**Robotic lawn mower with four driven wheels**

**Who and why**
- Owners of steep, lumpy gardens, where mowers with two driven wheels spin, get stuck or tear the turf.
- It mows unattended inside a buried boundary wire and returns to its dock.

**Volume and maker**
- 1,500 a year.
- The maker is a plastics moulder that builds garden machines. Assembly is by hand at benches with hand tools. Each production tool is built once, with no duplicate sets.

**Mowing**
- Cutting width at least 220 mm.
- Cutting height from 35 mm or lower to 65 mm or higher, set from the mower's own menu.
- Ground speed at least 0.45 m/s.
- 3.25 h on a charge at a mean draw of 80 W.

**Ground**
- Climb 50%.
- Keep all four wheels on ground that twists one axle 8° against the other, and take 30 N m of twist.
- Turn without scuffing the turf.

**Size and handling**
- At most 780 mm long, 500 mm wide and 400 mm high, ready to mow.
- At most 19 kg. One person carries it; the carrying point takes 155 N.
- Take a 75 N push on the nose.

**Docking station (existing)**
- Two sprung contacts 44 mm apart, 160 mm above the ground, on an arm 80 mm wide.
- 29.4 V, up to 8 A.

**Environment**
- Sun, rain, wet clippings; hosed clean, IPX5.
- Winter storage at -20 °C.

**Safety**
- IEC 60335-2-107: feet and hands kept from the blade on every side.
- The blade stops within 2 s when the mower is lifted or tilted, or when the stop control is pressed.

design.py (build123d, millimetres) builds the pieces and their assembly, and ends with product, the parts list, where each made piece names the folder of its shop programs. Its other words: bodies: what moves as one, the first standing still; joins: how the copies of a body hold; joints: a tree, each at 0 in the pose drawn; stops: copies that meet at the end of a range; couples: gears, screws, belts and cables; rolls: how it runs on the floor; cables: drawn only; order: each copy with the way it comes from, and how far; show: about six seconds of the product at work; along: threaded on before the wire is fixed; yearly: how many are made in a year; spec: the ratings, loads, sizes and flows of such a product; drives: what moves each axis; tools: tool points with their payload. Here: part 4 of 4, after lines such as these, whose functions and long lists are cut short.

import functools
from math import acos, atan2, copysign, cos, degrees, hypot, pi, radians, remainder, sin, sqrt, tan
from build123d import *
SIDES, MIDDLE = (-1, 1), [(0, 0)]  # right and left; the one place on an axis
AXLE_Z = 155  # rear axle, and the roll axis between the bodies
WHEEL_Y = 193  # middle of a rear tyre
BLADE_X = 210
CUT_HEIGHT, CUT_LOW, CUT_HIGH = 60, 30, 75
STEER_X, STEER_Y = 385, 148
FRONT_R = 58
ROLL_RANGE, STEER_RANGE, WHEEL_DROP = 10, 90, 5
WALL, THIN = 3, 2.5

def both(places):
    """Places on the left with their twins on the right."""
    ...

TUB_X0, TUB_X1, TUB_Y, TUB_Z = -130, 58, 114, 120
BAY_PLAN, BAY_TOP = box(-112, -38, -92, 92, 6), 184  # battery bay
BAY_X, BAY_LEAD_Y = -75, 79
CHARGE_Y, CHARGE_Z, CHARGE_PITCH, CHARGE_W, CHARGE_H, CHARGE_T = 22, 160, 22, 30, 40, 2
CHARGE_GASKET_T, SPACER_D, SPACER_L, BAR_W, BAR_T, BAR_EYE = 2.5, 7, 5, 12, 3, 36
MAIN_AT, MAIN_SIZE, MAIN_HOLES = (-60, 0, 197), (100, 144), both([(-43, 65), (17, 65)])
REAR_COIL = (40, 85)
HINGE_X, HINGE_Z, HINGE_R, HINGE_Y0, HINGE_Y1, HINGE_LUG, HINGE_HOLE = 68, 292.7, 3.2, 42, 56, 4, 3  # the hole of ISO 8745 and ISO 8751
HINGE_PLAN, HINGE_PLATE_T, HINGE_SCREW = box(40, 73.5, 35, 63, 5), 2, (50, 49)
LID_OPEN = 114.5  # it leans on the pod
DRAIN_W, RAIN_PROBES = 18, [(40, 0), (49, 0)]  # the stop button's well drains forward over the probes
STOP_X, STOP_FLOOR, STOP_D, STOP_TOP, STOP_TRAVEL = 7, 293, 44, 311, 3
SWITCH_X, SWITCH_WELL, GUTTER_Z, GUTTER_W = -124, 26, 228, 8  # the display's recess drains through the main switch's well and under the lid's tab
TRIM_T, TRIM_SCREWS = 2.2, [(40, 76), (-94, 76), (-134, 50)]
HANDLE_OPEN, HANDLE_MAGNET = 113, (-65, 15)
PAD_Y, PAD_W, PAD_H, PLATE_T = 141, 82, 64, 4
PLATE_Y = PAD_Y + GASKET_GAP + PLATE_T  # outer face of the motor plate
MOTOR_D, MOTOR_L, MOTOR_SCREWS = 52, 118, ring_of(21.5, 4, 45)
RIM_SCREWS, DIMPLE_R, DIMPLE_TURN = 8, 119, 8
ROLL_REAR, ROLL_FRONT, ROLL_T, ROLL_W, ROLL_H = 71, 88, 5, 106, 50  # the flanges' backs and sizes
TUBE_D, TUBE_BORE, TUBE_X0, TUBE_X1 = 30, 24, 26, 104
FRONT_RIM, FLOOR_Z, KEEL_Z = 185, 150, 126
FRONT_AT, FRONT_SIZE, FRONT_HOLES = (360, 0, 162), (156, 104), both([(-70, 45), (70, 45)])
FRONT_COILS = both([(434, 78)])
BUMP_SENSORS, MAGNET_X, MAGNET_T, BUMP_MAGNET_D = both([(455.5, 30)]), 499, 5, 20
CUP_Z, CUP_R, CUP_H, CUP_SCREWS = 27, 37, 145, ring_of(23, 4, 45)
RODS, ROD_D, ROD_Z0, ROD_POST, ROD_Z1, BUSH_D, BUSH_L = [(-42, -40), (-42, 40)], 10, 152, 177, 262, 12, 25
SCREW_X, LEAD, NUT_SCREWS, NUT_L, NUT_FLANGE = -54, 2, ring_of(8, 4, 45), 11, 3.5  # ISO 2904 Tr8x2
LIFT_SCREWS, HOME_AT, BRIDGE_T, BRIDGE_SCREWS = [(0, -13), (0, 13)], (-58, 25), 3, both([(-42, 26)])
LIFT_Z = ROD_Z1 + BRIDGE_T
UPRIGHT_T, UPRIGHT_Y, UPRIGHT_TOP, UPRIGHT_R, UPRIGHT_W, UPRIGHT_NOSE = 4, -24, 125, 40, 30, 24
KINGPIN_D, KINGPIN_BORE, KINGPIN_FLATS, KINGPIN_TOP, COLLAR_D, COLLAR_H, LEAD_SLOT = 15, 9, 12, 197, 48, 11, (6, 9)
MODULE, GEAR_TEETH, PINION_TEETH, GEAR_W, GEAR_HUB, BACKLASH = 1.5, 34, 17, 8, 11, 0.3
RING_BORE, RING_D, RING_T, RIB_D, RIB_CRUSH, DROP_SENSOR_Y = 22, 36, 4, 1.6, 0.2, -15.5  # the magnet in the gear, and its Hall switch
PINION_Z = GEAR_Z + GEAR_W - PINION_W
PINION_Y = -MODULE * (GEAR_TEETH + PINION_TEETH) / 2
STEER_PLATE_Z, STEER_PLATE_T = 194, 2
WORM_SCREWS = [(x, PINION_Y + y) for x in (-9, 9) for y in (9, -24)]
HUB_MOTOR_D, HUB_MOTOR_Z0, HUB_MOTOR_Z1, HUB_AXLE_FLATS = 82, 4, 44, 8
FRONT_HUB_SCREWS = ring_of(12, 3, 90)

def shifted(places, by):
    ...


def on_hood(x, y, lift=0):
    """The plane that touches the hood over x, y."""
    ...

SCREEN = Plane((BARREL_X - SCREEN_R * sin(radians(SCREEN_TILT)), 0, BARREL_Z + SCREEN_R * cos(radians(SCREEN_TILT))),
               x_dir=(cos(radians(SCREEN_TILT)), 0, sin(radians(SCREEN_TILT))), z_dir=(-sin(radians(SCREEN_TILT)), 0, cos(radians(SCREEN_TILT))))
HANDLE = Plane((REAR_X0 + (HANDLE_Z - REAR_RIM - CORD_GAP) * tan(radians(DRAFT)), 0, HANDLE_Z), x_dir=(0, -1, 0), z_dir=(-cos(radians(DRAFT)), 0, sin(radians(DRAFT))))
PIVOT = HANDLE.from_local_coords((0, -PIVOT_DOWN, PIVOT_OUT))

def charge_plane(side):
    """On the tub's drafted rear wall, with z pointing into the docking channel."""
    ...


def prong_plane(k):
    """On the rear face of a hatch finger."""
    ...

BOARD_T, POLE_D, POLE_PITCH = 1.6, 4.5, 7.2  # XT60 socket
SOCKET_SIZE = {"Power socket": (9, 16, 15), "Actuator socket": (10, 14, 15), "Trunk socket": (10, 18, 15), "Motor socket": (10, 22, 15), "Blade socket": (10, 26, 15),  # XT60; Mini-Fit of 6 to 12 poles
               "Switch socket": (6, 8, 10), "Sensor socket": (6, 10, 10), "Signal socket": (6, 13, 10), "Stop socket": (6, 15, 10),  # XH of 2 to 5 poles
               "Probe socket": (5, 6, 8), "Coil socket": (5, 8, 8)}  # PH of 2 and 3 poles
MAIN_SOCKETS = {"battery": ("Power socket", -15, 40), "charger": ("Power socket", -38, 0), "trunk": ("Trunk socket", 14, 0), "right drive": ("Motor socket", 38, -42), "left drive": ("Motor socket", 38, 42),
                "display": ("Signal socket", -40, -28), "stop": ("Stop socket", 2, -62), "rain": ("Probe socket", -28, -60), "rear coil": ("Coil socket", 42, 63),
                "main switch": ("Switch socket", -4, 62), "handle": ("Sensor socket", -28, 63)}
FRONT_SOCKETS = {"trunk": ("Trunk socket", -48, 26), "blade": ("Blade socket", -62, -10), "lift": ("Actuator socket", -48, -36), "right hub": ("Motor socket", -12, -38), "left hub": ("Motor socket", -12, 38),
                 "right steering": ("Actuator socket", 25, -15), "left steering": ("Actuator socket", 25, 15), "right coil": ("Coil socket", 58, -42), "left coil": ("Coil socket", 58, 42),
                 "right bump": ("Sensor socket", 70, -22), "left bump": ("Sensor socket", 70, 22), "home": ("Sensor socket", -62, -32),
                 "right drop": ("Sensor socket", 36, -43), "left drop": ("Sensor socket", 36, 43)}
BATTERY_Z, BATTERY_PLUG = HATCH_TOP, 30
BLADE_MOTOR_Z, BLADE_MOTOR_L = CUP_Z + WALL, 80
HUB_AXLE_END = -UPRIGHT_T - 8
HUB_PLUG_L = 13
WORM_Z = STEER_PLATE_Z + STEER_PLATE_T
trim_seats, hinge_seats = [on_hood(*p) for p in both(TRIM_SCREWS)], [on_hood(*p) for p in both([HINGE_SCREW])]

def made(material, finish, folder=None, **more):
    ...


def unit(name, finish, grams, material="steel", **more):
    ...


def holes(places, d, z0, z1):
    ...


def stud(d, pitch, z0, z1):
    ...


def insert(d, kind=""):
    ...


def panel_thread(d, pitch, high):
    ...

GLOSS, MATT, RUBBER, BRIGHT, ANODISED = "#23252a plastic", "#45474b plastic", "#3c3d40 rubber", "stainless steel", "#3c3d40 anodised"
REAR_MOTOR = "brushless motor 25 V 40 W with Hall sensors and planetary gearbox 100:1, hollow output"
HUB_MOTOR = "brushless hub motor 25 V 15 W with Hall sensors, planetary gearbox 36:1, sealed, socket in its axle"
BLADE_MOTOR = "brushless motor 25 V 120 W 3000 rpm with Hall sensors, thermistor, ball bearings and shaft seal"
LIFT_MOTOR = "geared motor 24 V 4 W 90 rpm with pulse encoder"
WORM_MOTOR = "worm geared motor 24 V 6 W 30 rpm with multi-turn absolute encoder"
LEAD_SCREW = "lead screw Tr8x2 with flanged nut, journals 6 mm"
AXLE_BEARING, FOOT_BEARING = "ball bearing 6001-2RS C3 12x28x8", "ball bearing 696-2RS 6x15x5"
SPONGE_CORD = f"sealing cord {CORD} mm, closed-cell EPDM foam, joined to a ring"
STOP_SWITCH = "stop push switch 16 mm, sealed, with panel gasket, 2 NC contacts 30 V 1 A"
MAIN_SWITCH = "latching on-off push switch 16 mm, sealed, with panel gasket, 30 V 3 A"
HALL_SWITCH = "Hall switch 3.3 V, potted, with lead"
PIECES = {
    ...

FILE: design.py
    "Front hub": made("PA6-GF30", MATT), "Front cap": made("TPU", MATT), "Front tyre": made("rubber NR", RUBBER),
    "Gearmotor": unit(REAR_MOTOR, "black paint", 960, threads=holes(MOTOR_SCREWS, 4, 0, -11)), "Gearmotor output": unit(REAR_MOTOR, "steel", 35),
    "Hub motor": unit(HUB_MOTOR, "steel", 330, threads=stud(10, 1.5, -UPRIGHT_T + 1, HUB_AXLE_END)),
    "Hub motor shell": unit(HUB_MOTOR, "black paint", 220, "aluminium", threads=holes(FRONT_HUB_SCREWS, 4, HUB_MOTOR_Z1, HUB_MOTOR_Z1 - 7)),
    "Blade motor": unit(BLADE_MOTOR, "black paint", 600, threads=holes(CUP_SCREWS, 5, 0, 9)),
    "Blade rotor": unit(BLADE_MOTOR, "steel", 250, threads=holes(MIDDLE, 5, -BLADE_MOTOR_Z, 13 - BLADE_MOTOR_Z)),
    "Lift motor": unit(LIFT_MOTOR, "zinc steel", 160, threads=holes(LIFT_SCREWS, 3, 0, 7)), "Lift shaft": unit(LIFT_MOTOR, "steel", 5),
    "Steering motor": unit(WORM_MOTOR, "zinc steel", 165, threads=holes(shifted(WORM_SCREWS, (0, -PINION_Y)), 3, 0, 7)), "Steering shaft": unit(WORM_MOTOR, "steel", 5),
    "Lead screw": unit(LEAD_SCREW, BRIGHT, 27, "stainless steel"), "Lead nut": unit(LEAD_SCREW, "brass", 12, "brass"),
    "Stop switch": unit(STOP_SWITCH, "black plastic", 14, "plastic", threads=stud(16, 1, 0, -14)), "Stop plunger": unit(STOP_SWITCH, "black plastic", 2, "plastic"),
    "Main switch": unit(MAIN_SWITCH, "black plastic", 14, "plastic", threads=stud(16, 1, 0, -14)), "Main plunger": unit(MAIN_SWITCH, "black plastic", 1, "plastic"),
    **{name: unit("panel nut M16x1", "brass", 3, "brass", threads=panel_thread(16, 1, 3)) for name in ("Stop nut", "Main nut")},
    "Battery": unit("lithium-ion battery 25.2 V 10.35 Ah, 7S3P 18650, with protection board, thermistor and radio link", "blue plastic", 1250, "plastic"),
    "Display": unit("touch display 4 inch 5 V 1 W, bonded cover glass, serial", "black plastic", 110, "glass"),
    "Boundary coil": unit("ferrite pick-up coil 100 mH, potted, with lead", "black plastic", 9, "plastic"), "Bump sensor": unit("linear Hall sensor 3.3 V, potted, with lead", "black plastic", 4, "plastic"),
    "Home sensor": unit(HALL_SWITCH, "black plastic", 2, "plastic"), "Handle sensor": unit(HALL_SWITCH, "black plastic", 2, "plastic"),
    "Drop sensor": unit("Hall switch 3.3 V, 50 mT, potted, with lead", "black plastic", 2, "plastic"), "Drop magnet": unit("ring magnet 36x22x4, bonded neodymium, coated", "black paint", 15),
    "Power socket": unit("keyed power socket and plug, 2 pole, 30 A", "yellow plastic", 4, "plastic"), "Motor socket": unit("keyed socket and plug, 10 pole, 8 A", "black plastic", 5, "plastic"),
    "Blade socket": unit("keyed socket and plug, 12 pole, 8 A a pole, two poles a phase", "black plastic", 6, "plastic"), "Signal socket": unit("keyed socket and plug, 4 pole, 2 A", "white plastic", 1, "plastic"),
    "Trunk socket": unit("keyed socket and plug, 8 pole, 8 A a pole, two poles a rail", "black plastic", 4, "plastic"), "Actuator socket": unit("keyed socket and plug, 6 pole, 8 A", "black plastic", 3, "plastic"),
    **{name: unit(f"keyed socket and plug, {poles} pole, 2 A", "white plastic", 1, "plastic") for name, poles in (("Switch socket", 2), ("Sensor socket", 3), ("Stop socket", 5))},
    **{name: unit(f"keyed socket and plug, {poles} pole, 2 mm pitch, 1 A", "white plastic", 0.5, "plastic") for name, poles in (("Probe socket", 2), ("Coil socket", 3))},
    "Hub plug": unit("angled sealed plug, 8 pole, 3 A, moulded on its lead", "black plastic", 3, "plastic"),
    "Vent": unit("membrane vent plug M12x1.5, with its gasket", "black plastic", 2, "plastic", threads=stud(12, 1.5, 0, 10)), "Vent nut": unit("lock nut M12x1.5", "black plastic", 1, "plastic", threads=panel_thread(12, 1.5, 5)),
    "Rear cord": unit(SPONGE_CORD, "black foam", 3, "foam"), "Front cord": unit(SPONGE_CORD, "black foam", 4, "foam"),
    "Axle bearing": unit(AXLE_BEARING, "steel", 15), "Axle bearing inner": unit(AXLE_BEARING, "steel", 7), "Foot bearing": unit(FOOT_BEARING, "steel", 2.6), "Foot bearing inner": unit(FOOT_BEARING, "steel", 1.2),
    "Steering bearing": unit("flanged polymer bush 15x17x12", "grey plastic", 1.2, "acetal (POM)"), "Thrust washer": unit("polymer thrust washer 6x15x1.5", "grey plastic", 0.3, "acetal (POM)"),
    "Axle seal": unit("shaft seal 15x28x6", "black rubber", 5, "rubber NBR"), "Steering seal": unit("shaft seal 15x24x5", "black rubber", 4, "rubber NBR"), "Wiper": unit("wiper seal 75x85x7", "black rubber", 10, "rubber NBR"),
    "Lead seal": unit("cable sealing insert 10x8 for a 4 mm lead", "black rubber", 0.5, "rubber EPDM"), "Roll bush": unit("flanged polymer bush 30x34x16", "grey plastic", 6, "acetal (POM)"),
    "Guide bush": unit("PTFE-lined steel bush 10x12x10", "zinc steel", 2.5), "Hinge pin": unit("grooved pin ISO 8745 3x22, grooved end outward", BRIGHT, 1.2, "stainless steel"),
    "Cap grommet": unit("push-fit grommet 8x6 for a 4 mm peg", "black rubber", 0.3, "rubber EPDM"), "Bumper magnet": unit("ring magnet 20x4.5x5, neodymium, coated", "chrome", 11),
    "Handle pin": unit("coiled spring pin ISO 8751 3x18, light duty", BRIGHT, 0.7, "stainless steel"), "Charging spacer": unit("spacer sleeve 4.3x7x5, tinned brass", "tin", 1, "brass"),
    "Spindle washer": unit("washer ISO 7093 5.3x15x1.2", BRIGHT, 1.5, "stainless steel"),
    "Roll washer": unit("shim washer DIN 988 30x42x1.5, picked for 0.2 end play", BRIGHT, 8, "stainless steel"), "Roll seal": unit("V-ring seal V-40A", "black rubber", 3, "rubber NBR"),
    "Axle circlip": unit("circlip DIN 471 12x1", BRIGHT, 1, "spring steel", flexible=True), "Kingpin circlip": unit("circlip DIN 471 15x1", BRIGHT, 1, "spring steel", flexible=True),
    "Roll circlip": unit("circlip DIN 471 30x1.5", BRIGHT, 4, "spring steel", flexible=True),
    "Hatch insert": insert(4), "Mount insert": insert(5), "Plate insert": insert(5, ", headed"), "Roll insert": insert(5, ", headed"),
}
SEALED, LOCKED = " self-sealing", " with locking patch"  # the O-ring in a self-sealing head or nut, and the patch, are not drawn
STANDARD = {
    "TAPPING 4.2x16" + SEALED: ["Rear cover screw", "Front cover screw", "Pod screw"], "TAPPING 4.2x16": ["Guard screw", "Comb screw", "Rear comb screw", "Magnet screw"], "TAPPING 4.2x19": ["Rim screw"],
    "TAPPING 3.5x13": ["Steering plate screw"], "TAPPING 2.9x9.5": ["Board screw"], "TAPPING 2.9x13": ["Lead nut screw"],
    "ISO7380 M3x8" + LOCKED: ["Lift motor screw", "Steering motor screw"], "ISO7380 M3x8" + SEALED: ["Rain probe"], "ISO7380 M3x8": ["Hinge screw"], "ISO7380 M3x10": ["Trim screw"],
    "ISO7380 M4x8" + LOCKED: ["Mudguard screw", "Knuckle screw", "Front hub screw"], "ISO7380 M4x10" + LOCKED: ["Hatch screw", "Housing screw", "Bridge screw"],
    "ISO7380 M4x12" + SEALED + LOCKED: ["Charging screw"], "ISO7380 M4x12" + LOCKED: ["Upright screw"], "ISO7380 M4x20" + SEALED + LOCKED: ["Gearmotor screw"],
    "ISO7380 M5x10" + LOCKED: ["Blade screw", "Spindle screw", "Rod screw", "Mount screw", "Bumper screw"], "ISO7380 M5x12" + LOCKED: ["Prong screw", "Plate screw", "Roll screw"],
    "ISO7380 M5x12" + SEALED + LOCKED: ["Blade motor screw"], "ISO7380 M6x16" + LOCKED: ["Wheel screw"],
    "ISO4026 M3x5" + LOCKED: ["Lift set screw"], "ISO4026 M4x5" + LOCKED: ["Pinion set screw"], "ISO4026 M5x6" + LOCKED: ["Hub set screw"],
    "ISO4032 M3" + SEALED: ["Trim nut", "Hinge nut"], "ISO4032 M3": ["Probe nut"], "ISO4032 M5": ["Prong nut"], "ISO4035 M5": ["Bumper nut"], "ISO4035 M10" + LOCKED: ["Hub nut"], "ISO7089 M6": ["Wheel washer"],
    "ISO2338 8x16": ["Roll stop pin"], "ISO2338 2x16": ["Coupling pin"],
    "MAGNET 6x3": ["Magnet"], "MAGNET 6x2": ["Lid magnet"], "ORING 50x1.5": ["Housing O-ring"], "ORING 58x1.5": ["Cup O-ring"],
}
for name, piece in PIECES.items():
    if "folder" in piece:
        piece["folder"] = name.lower().replace(" ", "_")
PIECES |= {name: {"bought": size, **({"material": "stainless steel", "finish": BRIGHT} if size[:3] in ("ISO", "TAP") else {})} for size, names in STANDARD.items() for name in names}

HAND = ("right", "left")
UP, DOWN, AHEAD, BACK = [0, 0, 1], [0, 0, -1], [1, 0, 0], [-1, 0, 0]


def copies(name, count=1, lot=0):
    """The names of one lot of a piece's copies; lot 0 is the right side's, lot 1 the left's."""
    return [f"{name}-{lot * count + k + 1}" for k in range(count)]


def lot(k, *names):
    return [copy for name in names for copy in (copies(*name, k) if isinstance(name, tuple) else copies(name, 1, k))]


def put(names, way, travel):
    return {"put": [names] if isinstance(names, str) else names, "from": [round(v, 4) for v in way], "travel": travel}


def group(name, first, *steps):
    return {"group": name, "steps": [{"put": [first] if isinstance(first, str) else first}, *steps]}

def socket_names(table):
    """Each socket's copy, by what plugs into it."""
    count, names = {}, {}
    for board_table in (MAIN_SOCKETS, FRONT_SOCKETS):
        for key, (kind, x, y) in board_table.items():
            count[kind] = count.get(kind, 0) + 1
            names |= {key: f"{kind}-{count[kind]}"} if board_table is table else {}
    return names


BODIES = {
    "rear body": [], "lid": ["Lid-1", *copies("Lid magnet", 2)], "stop button": ["Stop button-1", "Stop plunger-1"], "main switch": ["Main plunger-1"], "handle": ["Handle-1", "Magnet-4"],
    "front body": [*lot(0, "Front chassis", "Front cover", "Front cord", ("Front cover screw", 9), "Badge", "Neck", "Pod", "Pod cap", ("Cap grommet", 2), ("Pod screw", 4), "Right guard", "Left guard", ("Guard screw", 6),
                        "Front comb", ("Comb screw", 6), ("Mount insert", 2), ("Bumper mount", 2), ("Mount screw", 2), "Bumper", ("Bumper screw", 2), ("Bumper nut", 2), ("Bumper magnet", 2), ("Magnet screw", 2),
                        "Wiper", ("Guide rod", 2), ("Rod screw", 2), "Lift bridge", ("Bridge screw", 2), "Lift motor", ("Lift motor screw", 2), "Home sensor", "Foot bearing",
                        "Front board", ("Bump sensor", 2), "Tube flange", "Roll tube", ("Roll stop pin", 2), "Roll washer", "Roll circlip", ("Steering housing", 2), ("Housing screw", 6), ("Steering bearing", 4),
                        ("Steering seal", 2), ("Steering plate", 2), ("Steering plate screw", 8), ("Steering motor", 2), ("Steering motor screw", 8), ("Drop sensor", 2)),
                   *lot(1, ("Board screw", 4), ("Roll insert", 4), ("Roll screw", 4), "Roll gasket", ("Housing O-ring", 2)), "Boundary coil-2", "Boundary coil-3", *socket_names(FRONT_SOCKETS).values()],
    "cutting unit": [*lot(0, "Motor cup", ("Guide bush", 4), "Cup O-ring", "Lead nut", ("Lead nut screw", 4), "Blade motor", "Motor seat", "Blade shield", ("Blade motor screw", 4)), "Magnet-3"],
    "blade": lot(0, "Blade rotor", "Blade hub", "Hub set screw", "Blade", ("Blade screw", 4), "Spindle washer", "Spindle screw"),
    "lead screw": lot(0, "Lead screw", "Lift shaft", "Lift coupling", "Coupling pin", "Lift set screw", "Thrust washer", "Foot bearing inner"),
}
JOINS = [
    # The inserts are melted in, and their knurls hold them
    *[[piece, "Rear tub-1", "press"] for piece in lot(0, ("Plate insert", 8), ("Hatch insert", 8), ("Roll insert", 4), ("Handle pin", 2))],
    *[[piece, "Front chassis-1", "press"] for piece in [*copies("Roll insert", 4, 1), *copies("Mount insert", 2)]],
    *[[socket, "Main board-1", "solder"] for socket in socket_names(MAIN_SOCKETS).values()], *[[socket, "Front board-1", "solder"] for socket in socket_names(FRONT_SOCKETS).values()],
    *[[piece, "Front chassis-1", "glue"] for piece in ("Boundary coil-2", "Boundary coil-3", *lot(0, ("Bump sensor", 2), "Wiper", ("Guide rod", 2), "Foot bearing"))],
    *[[piece, "Motor cup-1", "glue"] for piece in ("Magnet-3", *copies("Guide bush", 4))], *[[piece, "Rear cover-1", "glue"] for piece in lot(0, "Display", ("Magnet", 2), "Handle sensor")],
    ["Boundary coil-1", "Rear tub-1", "glue"], ["Magnet-4", "Handle-1", "glue"], *[[magnet, "Lid-1", "glue"] for magnet in copies("Lid magnet", 2)], ["Stop button-1", "Stop plunger-1", "glue"],
    ["Battery pad-1", "Battery-1", "glue"], ["Hatch gasket-1", "Hatch-1", "glue"], ["Badge-1", "Front cover-1", "glue"], ["Home sensor-1", "Lift bridge-1", "glue"],
    ["Roll sleeve-1", "Sleeve flange-1", "weld"], ["Roll tube-1", "Tube flange-1", "weld"], *[[pin, "Tube flange-1", "weld"] for pin in copies("Roll stop pin", 2)],
    *[[f"Hinge pin-{k + 1}", f"{hand.title()} hinge plate-1", "press"] for k, hand in enumerate(HAND)], *[[bush, "Roll sleeve-1", "press"] for bush in copies("Roll bush", 2)],
    ["Coupling pin-1", "Lift coupling-1", "press"], ["Foot bearing inner-1", "Lead screw-1", "press"],
    # Rubber and TPU pieces, here and on the wheels, are stretched or squeezed onto their seats
    ["Roll seal-1", "Roll sleeve-1", "press"], ["Neck-1", "Front cover-1", "press"], *[[grommet, piece, "press"] for grommet in copies("Cap grommet", 2) for piece in ("Pod-1", "Pod cap-1")],
]
JOINTS = [
    # Uneven ground turns the bodies against each other, with all wheels down
    {"name": "body roll", "type": "hinge", "on": "rear body", "moves": "front body", "at": [ROLL_REAR, 0, AXLE_Z], "axis": AHEAD, "range": [-ROLL_RANGE, ROLL_RANGE], "holds_by": "load", "lifted": True},
    {"name": "cutting height", "type": "slide", "on": "front body", "moves": "cutting unit", "at": [BLADE_X, 0, CUT_HEIGHT], "axis": UP, "range": [CUT_LOW - CUT_HEIGHT, CUT_HIGH - CUT_HEIGHT]},
    {"name": "lead screw", "type": "hinge", "on": "front body", "moves": "lead screw", "at": [BLADE_X + SCREW_X, 0, LIFT_Z], "axis": UP},
    {"name": "blade", "type": "hinge", "on": "cutting unit", "moves": "blade", "at": [BLADE_X, 0, CUT_HEIGHT], "axis": DOWN},
    # Two magnets keep the lid shut, and it leans open past its centre
    {"name": "lid", "type": "hinge", "on": "rear body", "moves": "lid", "at": [HINGE_X, 0, HINGE_Z], "axis": [0, 1, 0], "range": [0, LID_OPEN], "holds_by": "hand"},
    {"name": "stop button", "type": "slide", "on": "rear body", "moves": "stop button", "at": [STOP_X, 0, STOP_TOP], "axis": DOWN, "range": [0, STOP_TRAVEL], "holds_by": ["Stop plunger-1", "Stop switch-1"]},
    {"name": "main switch", "type": "slide", "on": "rear body", "moves": "main switch", "at": [SWITCH_X, 0, GUTTER_Z], "axis": DOWN, "range": [0, STOP_TRAVEL], "holds_by": ["Main plunger-1", "Main switch-1"]},
    # The handle folds out to the rear, with 25 mm of room for the fingers; its spring pins are tight in its eyes
    {"name": "handle", "type": "hinge", "on": "rear body", "moves": "handle", "at": [round(v, 2) for v in PIVOT], "axis": [0, -1, 0], "range": [0, HANDLE_OPEN], "holds_by": ["Handle pin-1", "Handle-1"]},
]
STOPS = [
    {"joint": "cutting height", "at": CUT_LOW - CUT_HEIGHT, "between": ["Motor cup-1", "Front chassis-1"]}, {"joint": "cutting height", "at": CUT_HIGH - CUT_HEIGHT, "between": ["Lead nut-1", "Lift coupling-1"]},
    *[{"joint": "body roll", "at": s * ROLL_RANGE, "between": ["Roll stop pin-1", "Sleeve flange-1"]} for s in SIDES],
    {"joint": "lid", "at": 0, "between": ["Lid-1", "Rear cover-1"]}, {"joint": "lid", "at": LID_OPEN, "between": ["Lid-1", "Pod-1"]},
    {"joint": "handle", "at": 0, "between": ["Handle-1", "Rear cover-1"]}, {"joint": "handle", "at": HANDLE_OPEN, "between": ["Handle-1", "Rear tub-1"]},
]
COUPLES = [{"follows": "lead screw", "drive": "cutting height", "ratio": -360 / LEAD, "between": ["Lead screw-1", "Lead nut-1"], "unit": True}]
MOTORS = [
    {"joint": "cutting height", "by": ["Lift motor-1", "Lift shaft-1"], "rated": 100, "peak": 200, "speed": 3},
    {"joint": "blade", "by": ["Blade motor-1", "Blade rotor-1"], "rated": 0.38, "peak": 1.1, "speed": 18000},
]


def plug(table, key):
    """Where a lead enters its plug."""
    kind, x, y = table[key]
    board_at, body = (MAIN_AT, "rear body") if table is MAIN_SOCKETS else (FRONT_AT, "front body")
    return [body, [board_at[0] + x, board_at[1] + y, board_at[2] + BOARD_T + SOCKET_SIZE[kind][2]], DOWN]


def lead(d, *through, finish="black rubber"):
    return {"d": d, "finish": finish, "through": list(through)}


def way(body, *points):
    return [[body, list(p[:3]), list(p[3:])] for p in points]


def inside(plane, depth, dy=0, dx=0):
    return ["rear body", [round(v, 1) for v in plane.from_local_coords((dx, dy, -depth))], [round(-v, 3) for v in plane.z_dir]]


# Supply. Battery 25.2 V (29.4 V on charge) with its own protection, 20 A fuse on the main board. The pack reports its cells and temperature to the main board's radio.
#   The charging plates feed it at 8 A through a switch and an ideal diode, and are dead off the dock; the processor reads their voltage and current.
#     The dock's voltage turns that switch on until the processor turns it off, so a pack that has cut out takes charge.
#   25 V logic rail, behind a 2 A fuse and the main switch: 5 V at 1 A (display, motors' Hall sensors), 12 V (gate drivers) and 3.3 V at 0.3 A (processor, sensors, bus) on each board.
#   25 V motor rail, behind the 30 A stop relay, whose coil hangs on the logic rail and one contact of the stop switch. A resistor charges the rail before the relay closes,
#     and the processor reads the rail to find a welded contact. The stop switch's other contact is a line to both processors.
# Main board: each rear gearmotor has a three-phase stage of 5 A peak (phases and Hall leads in one cable); display, stop switch, main switch, handle sensor and docking coil have a cable each,
#   each rain probe a wire.
# Trunk, through the roll tube: motor rail, logic rail, return, stop line and CAN.
# Front board: three-phase stages for the blade (13 A peak on two poles a phase, with the motor's thermistor) and both hub motors (2.5 A peak); bridges limited to 0.3 A for the lift and 1.4 A for steering,
#   with their encoders in the same cables; inputs for two boundary coils, two bump sensors, two wheel-drop sensors and the home sensor.
# Each three-phase stage's shunt is read by an amplifier, through two tracks from its pads.
# The blade stops when a front wheel drops, the handle is folded out, or the mower tilts. No motor has a brake: the stages brake at 6 A through their shunts, the blade in 1 s,
#   and with the relay open a diode takes that current back into the battery. The front board's logic hangs on both rails through diodes: if the main switch is turned off,
#   it lives on the blade's energy, finds the bus silent and brakes.
# On a steep climb the nose rises on the kingpins with the wheels still down, and that stops the blade too: a dropped wheel does so at every angle.
# Each hub lead is drawn up its kingpin and plugged into the board before the front cover goes on; the wheel is plugged in later, under its knuckle cover.
# The charging wires are soldered into the contact bars. The rain probes' wires end in ring terminals under the nuts, not drawn
CABLES = [
    lead(5, *way("rear body", (BAY_X, 72.5, BATTERY_Z + BATTERY_PLUG, *UP), (BAY_X, BAY_LEAD_Y + 1, BAY_TOP, *UP), (BAY_X, BAY_LEAD_Y + 2, 216, *UP), (BAY_X, 61, 236, 0, -1, 0)), plug(MAIN_SOCKETS, "battery"), finish="red rubber"),
    lead(8, plug(MAIN_SOCKETS, "trunk")[:2] + [UP], *way("rear body", (-21, 0, 239, 1, 0, 0), (4, 0, 214, 0, 0, -1), (3, 0, 181, 0, 0, -1), (29, 0, AXLE_Z, 1, 0, 0), (60, 0, AXLE_Z, 1, 0, 0)),
         *way("front body", (TUBE_X1 - 2, 0, AXLE_Z, 1, 0, 0), (135, 30, 168, 0.2, 1, 0.4), (168, 62, 178, 1, 0, 0), (235, 60, 184, 1, -0.1, 0.3), (288, 34, 206, 1, -0.4, 0)), plug(FRONT_SOCKETS, "trunk")),
    lead(3, inside(SCREEN, 9, -28), *way("rear body", (-72, -28, 238, -1, 0, -0.4), (-90, -28, 228, -1, 0, -0.5)), plug(MAIN_SOCKETS, "display")),
    lead(3, *way("rear body", (STOP_X, 0, STOP_FLOOR - 30, 0, 0, -1), (STOP_X - 3, -16, 250, -0.4, -1, 0), (-40, -56, 236, -1, -0.4, -0.4)), plug(MAIN_SOCKETS, "stop")),
    lead(3, *way("rear body", (SWITCH_X + 5.3, 5.3, GUTTER_Z - 24, 1, 1, 0), (-112, 24, 212, 0.4, 1, 0.5), (-102, 46, 228, 1, 0.8, 0.3), (-76, 52, 244, 1, 0.2, 0)), plug(MAIN_SOCKETS, "main switch")),
    lead(2, inside(HANDLE, WALL + 4, HANDLE_MAGNET[1], HANDLE_MAGNET[0]), *way("rear body", (-130, 66, 218, 1, 0, 0.1), (-102, 64, 226, 1, 0, 0)), plug(MAIN_SOCKETS, "handle")),
    lead(3, *way("rear body", (*REAR_COIL, TUB_Z + WALL + 20, 0, 0, 1), (REAR_COIL[0], REAR_COIL[1], 200, 0, 0, 1), (8, 73, 230, -1, -0.4, 0)), plug(MAIN_SOCKETS, "rear coil")),
    lead(6, *way("cutting unit", (BLADE_X + 8, -8, CUT_HEIGHT + BLADE_MOTOR_Z + BLADE_MOTOR_L, 0, 0, 1), (BLADE_X + 10, -8, 222, 0, 0, 1), (BLADE_X + 36, -9, 246, 1, 0, 0)),
         *way("front body", (278, -11, 238, 1, 0, -1), (FRONT_AT[0] + FRONT_SOCKETS["blade"][1], FRONT_SOCKETS["blade"][2], 200, 0, 0, -1)), plug(FRONT_SOCKETS, "blade")),
    lead(4, *way("front body", (BLADE_X + SCREW_X + 14, 0, 322, 1, 0, 0), (190, 6, 300, 0, 0.2, -1), (193, 10, 280, 0.3, 0.2, -1), (215, 12, 262, 1, 0, 0), (275, 10, 258, 1, -0.2, -0.2), (310, -24, 222, 0.3, -0.7, -1)), plug(FRONT_SOCKETS, "lift")),
    lead(2, *way("front body", (BLADE_X + HOME_AT[0] + 5, HOME_AT[1], ROD_Z1 - 4, 1, 0, 0), (200, HOME_AT[1], 260, 1, 0, 0), (260, 20, 256, 1, -0.2, -0.3), (294, -26, 215, 0.2, -0.5, -1)), plug(FRONT_SOCKETS, "home")),
]
ORDER_REAR, ORDER_STEERING, ORDER_FRONT, ORDER_WHEELS = [], [], [], []

for k, (s, hand) in enumerate(zip(SIDES, HAND)):
    out, inward, n = [0, s, 0], [0, -s, 0], k + 1
    rear, upright, front, pinion, steering = (f"{hand} {name}" for name in ("rear wheel", "upright", "front wheel", "pinion", "steering"))
    axle_outer, axle_inner, bushes = (copies(name, 2, k) for name in ("Axle bearing", "Axle bearing inner", "Steering bearing"))
    BODIES[rear] = lot(k, "Axle", "Gearmotor output", ("Axle bearing inner", 2), "Axle circlip", "Rear tyre", "Outer rim", "Inner rim", ("Rim screw", RIM_SCREWS), "Wheel washer", "Wheel screw", "Hub cap")
    BODIES[upright] = lot(k, "Kingpin", "Lead seal", "Steering gear", "Drop magnet", "Kingpin circlip", "Upright", ("Upright screw", 3), "Hub motor", "Hub nut", "Hub plug", "Knuckle cover", ("Knuckle screw", 2))
    BODIES[front] = lot(k, "Hub motor shell", "Front hub", ("Front hub screw", 3), "Front cap", "Front tyre")
    BODIES[pinion] = lot(k, "Pinion", "Pinion set screw", "Steering shaft")
    JOINS += [*[[ring, f"Axle housing-{n}", "press"] for ring in [*axle_outer, f"Axle seal-{n}"]], *[[ring, f"Axle-{n}", "press"] for ring in axle_inner],
              *[[ring, f"Steering housing-{n}", "press"] for ring in [*bushes, f"Steering seal-{n}"]], [*lot(k, "Drop magnet", "Steering gear"), "press"], [*lot(k, "Drop sensor", "Steering plate"), "glue"],
              *[[f"{a}-{n}", f"{b}-{n}", "press"] for a, b in (("Hub cap", "Outer rim"), ("Rear tyre", "Outer rim"), ("Front cap", "Front hub"), ("Front tyre", "Front hub"), ("Lead seal", "Kingpin"), ("Hub plug", "Hub motor"))]]
    JOINTS += [
        {"name": rear, "type": "hinge", "on": "rear body", "moves": rear, "at": [0, s * WHEEL_Y, AXLE_Z], "axis": [0, 1, 0]},
        # The mower's weight holds the kingpin up against its lower bush. Lifted, the wheel drops, and its sensor opens half way
        {"name": steering, "type": "turn-slide", "on": "front body", "moves": upright, "at": [STEER_X, s * STEER_Y, FLOOR_Z], "axis": UP,
         "range": {"turn": [-STEER_RANGE, STEER_RANGE], "slide": [-WHEEL_DROP, 0]}, "lifted": True},
        {"name": pinion, "type": "hinge", "on": "front body", "moves": pinion, "at": [STEER_X, s * (STEER_Y + PINION_Y), PINION_Z], "axis": UP},
        {"name": front, "type": "hinge", "on": upright, "moves": front, "at": [STEER_X, s * STEER_Y, FRONT_R], "axis": [0, 1, 0]},
    ]
    COUPLES.append({"follows": pinion, "drive": f"{steering}.turn", "ratio": -GEAR_TEETH / PINION_TEETH, "between": lot(k, "Pinion", "Steering gear")})
    STOPS += [{"joint": f"{steering}.slide", "at": 0, "between": [f"Kingpin-{n}", bushes[0]]}, {"joint": f"{steering}.slide", "at": -WHEEL_DROP, "between": lot(k, "Steering gear", "Steering housing")}]
    MOTORS += [
        {"joint": rear, "by": lot(k, "Gearmotor", "Gearmotor output"), "rated": 7, "peak": 14, "speed": 192},
        {"joint": f"{steering}.turn", "by": lot(k, "Steering motor", "Steering shaft"), "rated": 1.6, "peak": 4, "speed": 90},
        {"joint": front, "by": lot(k, "Hub motor", "Hub motor shell"), "rated": 1.2, "peak": 2.5, "speed": 510},
    ]
    y, x = s * STEER_Y, STEER_X
    CABLES += [
        lead(6, *way("rear body", (-8, s * (PLATE_Y - PLATE_T - MOTOR_L), AXLE_Z - 5, *inward), (-7, s * 8, 168, *UP), (-5, s * 12, 200, 0, s * 0.2, 1), (-3, s * 26, 228, -0.3, s, 0.6)), plug(MAIN_SOCKETS, f"{hand} drive")),
        lead(3, inside(charge_plane(s), WALL + BAR_T, BAR_EYE), *way("rear body", (TUB_X0 + 14, s * CHARGE_Y, 208, 0, -s * 0.2, 1), (-107, s * 11, 224, 1, -s * 0.8, 0)), plug(MAIN_SOCKETS, "charger"),
             finish="red rubber" if k else "black rubber"),
        lead(2, *way("rear body", (*RAIN_PROBES[k], STOP_FLOOR - 8, *DOWN), (RAIN_PROBES[k][0] - 14, -24 - 4 * k, 256, -0.6, -1, -0.3), (-60, -66 - 3 * k, 234, -1, 0, -0.1)), plug(MAIN_SOCKETS, "rain")),
        lead(4, *way(upright, (x, y + s * (UPRIGHT_Y + HUB_AXLE_END - HUB_PLUG_L + 4), FRONT_R + 10, *UP), (x, y - s * 37, 106, 0, s * 0.1, 1), (x, y - s * 36, 115, *UP), (x, y - s * 23, 128, *out), (x, y - s * 13, 128, *out),
                     (x, y, 141, *UP), (x, y, KINGPIN_TOP, *UP)), *way("front body", (x, y - s * 22, 224, *inward), (x - 20, s * 72, 222, -0.6, -s, 0)), plug(FRONT_SOCKETS, f"{hand} hub")),
        lead(2, *way("front body", (x + 5, y + s * DROP_SENSOR_Y, STEER_PLATE_Z - 1.5, *AHEAD), (x + 16, s * 126, 199, 0.6, -s, 0.5), (x + 20, s * 100, 206, *inward), (x + 17, s * 62, 198, -0.2, -s, -0.4)), plug(FRONT_SOCKETS, f"{hand} drop")),
        lead(4, *way("front body", (x, y + s * (PINION_Y - 67), WORM_Z + 12.5, *inward)), plug(FRONT_SOCKETS, f"{hand} steering")),
        lead(2, *way("front body", (*FRONT_COILS[k], FLOOR_Z + WALL + 20, *UP), (426, s * 60, 192, -0.4, -s, 0)), plug(FRONT_SOCKETS, f"{hand} coil")),
        lead(2, *way("front body", (*BUMP_SENSORS[k], FLOOR_Z + WALL + 18, *UP), (441, s * 26, 186, -1, -s * 0.4, 0)), plug(FRONT_SOCKETS, f"{hand} bump")),
    ]
    # The axle is pressed into the outer bearing against a tube under its inner ring; then it stands on its hexagon, and the inner bearing is pressed on by both rings
    ORDER_REAR += [
        put(copies("Plate insert", 4, k), out, 12),
        group(f"{hand} drive", f"Axle housing-{n}", put([axle_outer[1], axle_inner[1]], out, 20), put(f"Axle seal-{n}", out, 10), put(f"Axle-{n}", out, 55), put([axle_outer[0], axle_inner[0]], inward, 30),
              put(f"Axle circlip-{n}", inward, 25), put(f"Housing O-ring-{n}", inward, 25), put(f"Motor plate-{n}", inward, 25),
              put(lot(k, "Gearmotor", "Gearmotor output"), inward, 25), put(copies("Gearmotor screw", 4, k), out, 25),
              put(f"Mudguard-{n}", out, 20), put(copies("Mudguard screw", 4, k), out, 12), put(f"Motor gasket-{n}", inward, 125)),
        put(f"@{hand} drive", out, 130), put(copies("Plate screw", 4, k), out, 16),
    ]
    ORDER_STEERING += [
        group(f"{hand} steering head", f"Steering housing-{n}", put(bushes[0], DOWN, 15), put(bushes[1], UP, 22), put(f"Steering seal-{n}", UP, 10),
              put(f"Housing O-ring-{n + 2}", UP, 30)),
        put(f"@{hand} steering head", DOWN, 30), put(copies("Housing screw", 3, k), UP, 70),
        put(f"Kingpin-{n}", DOWN, 90), group(f"{hand} gear", f"Steering gear-{n}", put(f"Drop magnet-{n}", UP, 12)), put(f"@{hand} gear", UP, 60), put(f"Kingpin circlip-{n}", UP, 50), put(f"Lead seal-{n}", UP, 50),
        group(f"{hand} steering drive", f"Steering plate-{n}", put(lot(k, "Steering motor", "Steering shaft"), UP, 20), put(copies("Steering motor screw", 4, k), DOWN, 12), put(f"Pinion-{n}", DOWN, 20),
              put(f"Pinion set screw-{n}", out, 15), put(f"Drop sensor-{n}", DOWN, 5)),
        put(f"@{hand} steering drive", UP, 60), put(copies("Steering plate screw", 4, k), UP, 50),
    ]
    ORDER_FRONT += [
        put(f"Upright-{n}", DOWN, 20), put(copies("Upright screw", 3, k), DOWN, 120),
        group(f"{hand} front wheel", lot(k, "Hub motor", "Hub motor shell"), put(f"Front hub-{n}", out, 50), put(copies("Front hub screw", 3, k), out, 30), put(f"Front cap-{n}", out, 10), put(f"Front tyre-{n}", out, 65)),
        put(f"@{hand} front wheel", out, 80),
        *[{"put": names, "path": [[0, -s * clear, 0], [0, 0, -130]]} for names, clear in ((lot(k, "Hub nut"), 12), (lot(k, "Hub plug"), 10), (lot(k, "Knuckle cover"), 28), (copies("Knuckle screw", 2, k), 40))],
    ]
    ORDER_WHEELS += [
        group(f"{hand} rear wheel", f"Outer rim-{n}", put(f"Rear tyre-{n}", inward, 70), put(f"Inner rim-{n}", inward, 40), put(copies("Rim screw", RIM_SCREWS, k), inward, 55)),
        put(f"@{hand} rear wheel", out, 70), put(f"Wheel washer-{n}", out, 30), put(f"Wheel screw-{n}", out, 45), put(f"Hub cap-{n}", out, 30),
    ]

seats, hinge_seats = ([on_hood(*p).z_dir for p in both(places)] for places in (TRIM_SCREWS, [HINGE_SCREW]))
ORDER = [
    {"put": ["Rear tub-1"]}, put(copies("Hatch insert", 8), DOWN, 10), put(copies("Roll insert", 4), AHEAD, 25), put("Vent-1", DOWN, 14), put("Vent nut-1", UP, 150), put("Boundary coil-1", UP, 150),
    {"put": copies("Contact bar", 2), "path": [[2, 0, 0], [0, 0, 140]]},
    *[put(copies(name, count), charge_plane(1).z_dir, 60) for name, count in (("Charging spacer", 4), ("Charging gasket", 2), ("Charging plate", 2), ("Charging screw", 4))],
    group("sleeve", "Roll sleeve-1", put("Sleeve flange-1", AHEAD, 15), put("Roll seal-1", AHEAD, 10), put("Roll bush-1", AHEAD, 20), put("Roll gasket-1", BACK, 45)),
    put("@sleeve", AHEAD, 55), put(copies("Roll screw", 4), AHEAD, 20), {"put": ["Roll bush-2"], "path": [[-18, 0, 0], [0, 0, 140]]},
    group("front", "Front chassis-1", put(copies("Roll insert", 4, 1), BACK, 15), put(copies("Mount insert", 2), AHEAD, 40), put(["Boundary coil-2", "Boundary coil-3", *copies("Bump sensor", 2), "Wiper-1"], UP, 110),
          group("tube", "Roll tube-1", put("Tube flange-1", AHEAD, 25), put(copies("Roll stop pin", 2), BACK, 10), put("Roll gasket-2", AHEAD, 20)), put("@tube", BACK, 25), put(copies("Roll screw", 4, 1), BACK, 20),
          group("front board", "Front board-1", put(list(socket_names(FRONT_SOCKETS).values()), UP, 5)), put("@front board", UP, 70), put(copies("Board screw", 4, 1), UP, 75),
          *ORDER_STEERING,
          put(copies("Guide rod", 2), UP, 90),
          group("cup", "Motor cup-1", put([*copies("Guide bush", 2), "Magnet-3"], UP, 15), put(copies("Guide bush", 2, 1), DOWN, 130), put("Cup O-ring-1", UP, 150),
                put(["Blade motor-1", "Blade rotor-1"], UP, 180), put(["Lead screw-1", "Lead nut-1"], DOWN, 180), put(copies("Lead nut screw", 4), DOWN, 150),
                put("Lift coupling-1", UP, 10), put("Coupling pin-1", [0, 1, 0], 70), put(["Foot bearing-1", "Foot bearing inner-1"], DOWN, 130), put("Thrust washer-1", UP, 5)),
          put("@cup", UP, 205), put("Motor seat-1", DOWN, 90), put("Blade shield-1", DOWN, 90), put(copies("Blade motor screw", 4), DOWN, 90),
          group("lift", "Lift bridge-1", put(["Lift motor-1", "Lift shaft-1"], UP, 20), put(copies("Lift motor screw", 2), DOWN, 12), put("Home sensor-1", DOWN, 5)), put("@lift", UP, 15), put(copies("Rod screw", 2), UP, 15),
          put("Lift set screw-1", BACK, 20),
          put("Front cord-1", UP, 160), put("Front cover-1", UP, 160), put(copies("Front cover screw", 9), DOWN, 180), put(copies("Bridge screw", 2), UP, 75), put("Badge-1", UP, 10),
          put("Neck-1", UP, 70), put("Pod-1", UP, 55), put(copies("Pod screw", 4), UP, 85), put(copies("Cap grommet", 2), UP, 10), put("Pod cap-1", UP, 10), *ORDER_FRONT,
          *[{"put": [name], "path": [[0, 0, -2], [0, s * 140, 0]]} for s, name in zip(SIDES, ("Right guard-1", "Left guard-1"))], put(copies("Guard screw", 6), DOWN, 25),
          put("Blade hub-1", DOWN, 85), {"put": ["Hub set screw-1"], "path": [[25, 0, 0], [0, 0, -80]]}, put("Blade-1", DOWN, 70), put([*copies("Blade screw", 4), "Spindle washer-1"], DOWN, 75), put("Spindle screw-1", DOWN, 75),
          {"put": ["Front comb-1"], "path": [[0, 0, -2], [90, 0, 0]]}, put(copies("Comb screw", 6), DOWN, 170),
          put(copies("Bumper mount", 2), AHEAD, 45), *[{"put": copies(name, 2), "path": [[clear, 0, 0], [0, 0, -180]]} for name, clear in (("Mount screw", 11), ("Bumper nut", -5))],
          group("bumper", "Bumper-1", put(copies("Bumper magnet", 2), BACK, 10), put(copies("Magnet screw", 2), BACK, 20)), put("@bumper", AHEAD, 25), put(copies("Bumper screw", 2), AHEAD, 70)),
    put("@front", AHEAD, 70), *[{"put": [name], "path": [[-8, 0, 0], [0, 0, 140]]} for name in ("Roll washer-1", "Roll circlip-1")],
    *ORDER_REAR,
    group("main board", "Main board-1", put(list(socket_names(MAIN_SOCKETS).values()), UP, 5)), put("@main board", UP, 75), put(copies("Board screw", 4), UP, 80), put("Rear cord-1", UP, 150),
    group("rear cover", "Rear cover-1", put("Display-1", UP, 70), put(["Stop switch-1", "Stop plunger-1"], UP, 45), put(["Main switch-1", "Main plunger-1"], UP, 45), put(["Stop nut-1", "Main nut-1"], DOWN, 100), put("Stop button-1", UP, 10),
          put(copies("Rain probe", 2), UP, 20), put(copies("Probe nut", 2), DOWN, 110), put(copies("Magnet", 2), DOWN, 45), put("Handle sensor-1", -HANDLE.z_dir, 5), put(["Right hinge plate-1", "Left hinge plate-1"], UP, 20),
          *[put(f"Hinge {piece}-{k + 1}", seat * way_in, 15) for piece, way_in in (("screw", 1), ("nut", -1)) for k, seat in enumerate(hinge_seats)],
          group("lid", "Lid-1", put(copies("Lid magnet", 2), DOWN, 10)), put("@lid", UP, 30), *[put(f"Hinge pin-{k + 1}", [0, s, 0], 30) for k, s in enumerate(SIDES)], put(["Right trim-1", "Left trim-1"], UP, 30),
          *[put(f"Trim screw-{k + 1}", seat, 15) for k, seat in enumerate(seats)], *[put(f"Trim nut-{k + 1}", -seat, 10) for k, seat in enumerate(seats)]),
    put("@rear cover", UP, 150), put(copies("Rear cover screw", 8), DOWN, 150),
    group("handle", "Handle-1", put("Magnet-4", -HANDLE.z_dir, 10)), put("@handle", HANDLE.z_dir, 25), *[put(f"Handle pin-{k + 1}", [0, s, 0], 25) for k, s in enumerate(SIDES)],
    group("hatch", "Hatch-1", put(copies("Prong", 3), prong_plane(0).z_dir, 20), put(copies("Prong screw", 3), prong_plane(0).z_dir, 20), put(copies("Prong nut", 3), -prong_plane(0).z_dir, 15),
          put("Hatch gasket-1", UP, 15), put("Battery-1", UP, 15), put("Battery pad-1", UP, 10)),
    put("@hatch", DOWN, 70), put(copies("Hatch screw", 8), DOWN, 20),
    put("Rear comb-1", DOWN, 95), put(copies("Rear comb screw", 4), DOWN, 110),
    *ORDER_WHEELS,
]

product = {
    "name": "Articulated four-wheel-drive robot mower", "yearly": 1500,
    "pieces": PIECES, "bodies": BODIES, "joins": JOINS, "joints": JOINTS, "stops": STOPS, "couples": COUPLES, "drives": MOTORS,
    "rolls": {"along": AHEAD, "wheels": [[f"{hand} {end} wheel", f"{end.title()} tyre-{k + 1}"] for end in ("rear", "front") for k, hand in enumerate(HAND)]},
    "tools": [{"on": "Blade-1", "at": [BLADE_X, 0, CUT_HEIGHT], "payload_kg": 0}],
    "cables": CABLES, "order": ORDER,
    "show": [
        {"move": {"lid": 90}, "seconds": 0.5}, {"move": {"main switch": STOP_TRAVEL}, "seconds": 0.2}, {"move": {"lid": 0, "cutting height": -25}, "seconds": 0.6},
        {"move": {"roll": 450, "blade": 2160}, "seconds": 1.5, "steady": True}, {"move": {"right steering.turn": 50, "left steering.turn": 75, "blade": 2880}, "seconds": 0.6},
        {"move": {"right steering.turn": 0, "left steering.turn": 0, "cutting height": 10, "blade": 3600}, "seconds": 0.6},
        {"move": {"body roll": 6, "blade": 3960}, "seconds": 0.3}, {"move": {"body roll": -6, "blade": 4320}, "seconds": 0.4}, {"move": {"body roll": 0, "blade": 4680}, "seconds": 0.3},
        {"move": {"roll": 0, "blade": 5760, "cutting height": 0}, "seconds": 1.1}, {"move": {"stop button": STOP_TRAVEL}, "seconds": 0.2}, {"move": {"handle": HANDLE_OPEN}, "seconds": 0.5},
    ],
    "spec": {"size": [694, 452, 355], "grams": 15500, "volts": 25.2, "watts": 80, "run_hours": 3.25, "ip": 5,  # IPX5
             "loads": [{"joint": "body roll", "newton_metres": 30}, {"on": "Handle-1", "newtons": 155, "way": UP}, {"on": "Bumper-1", "newtons": 75, "way": BACK}]},
}
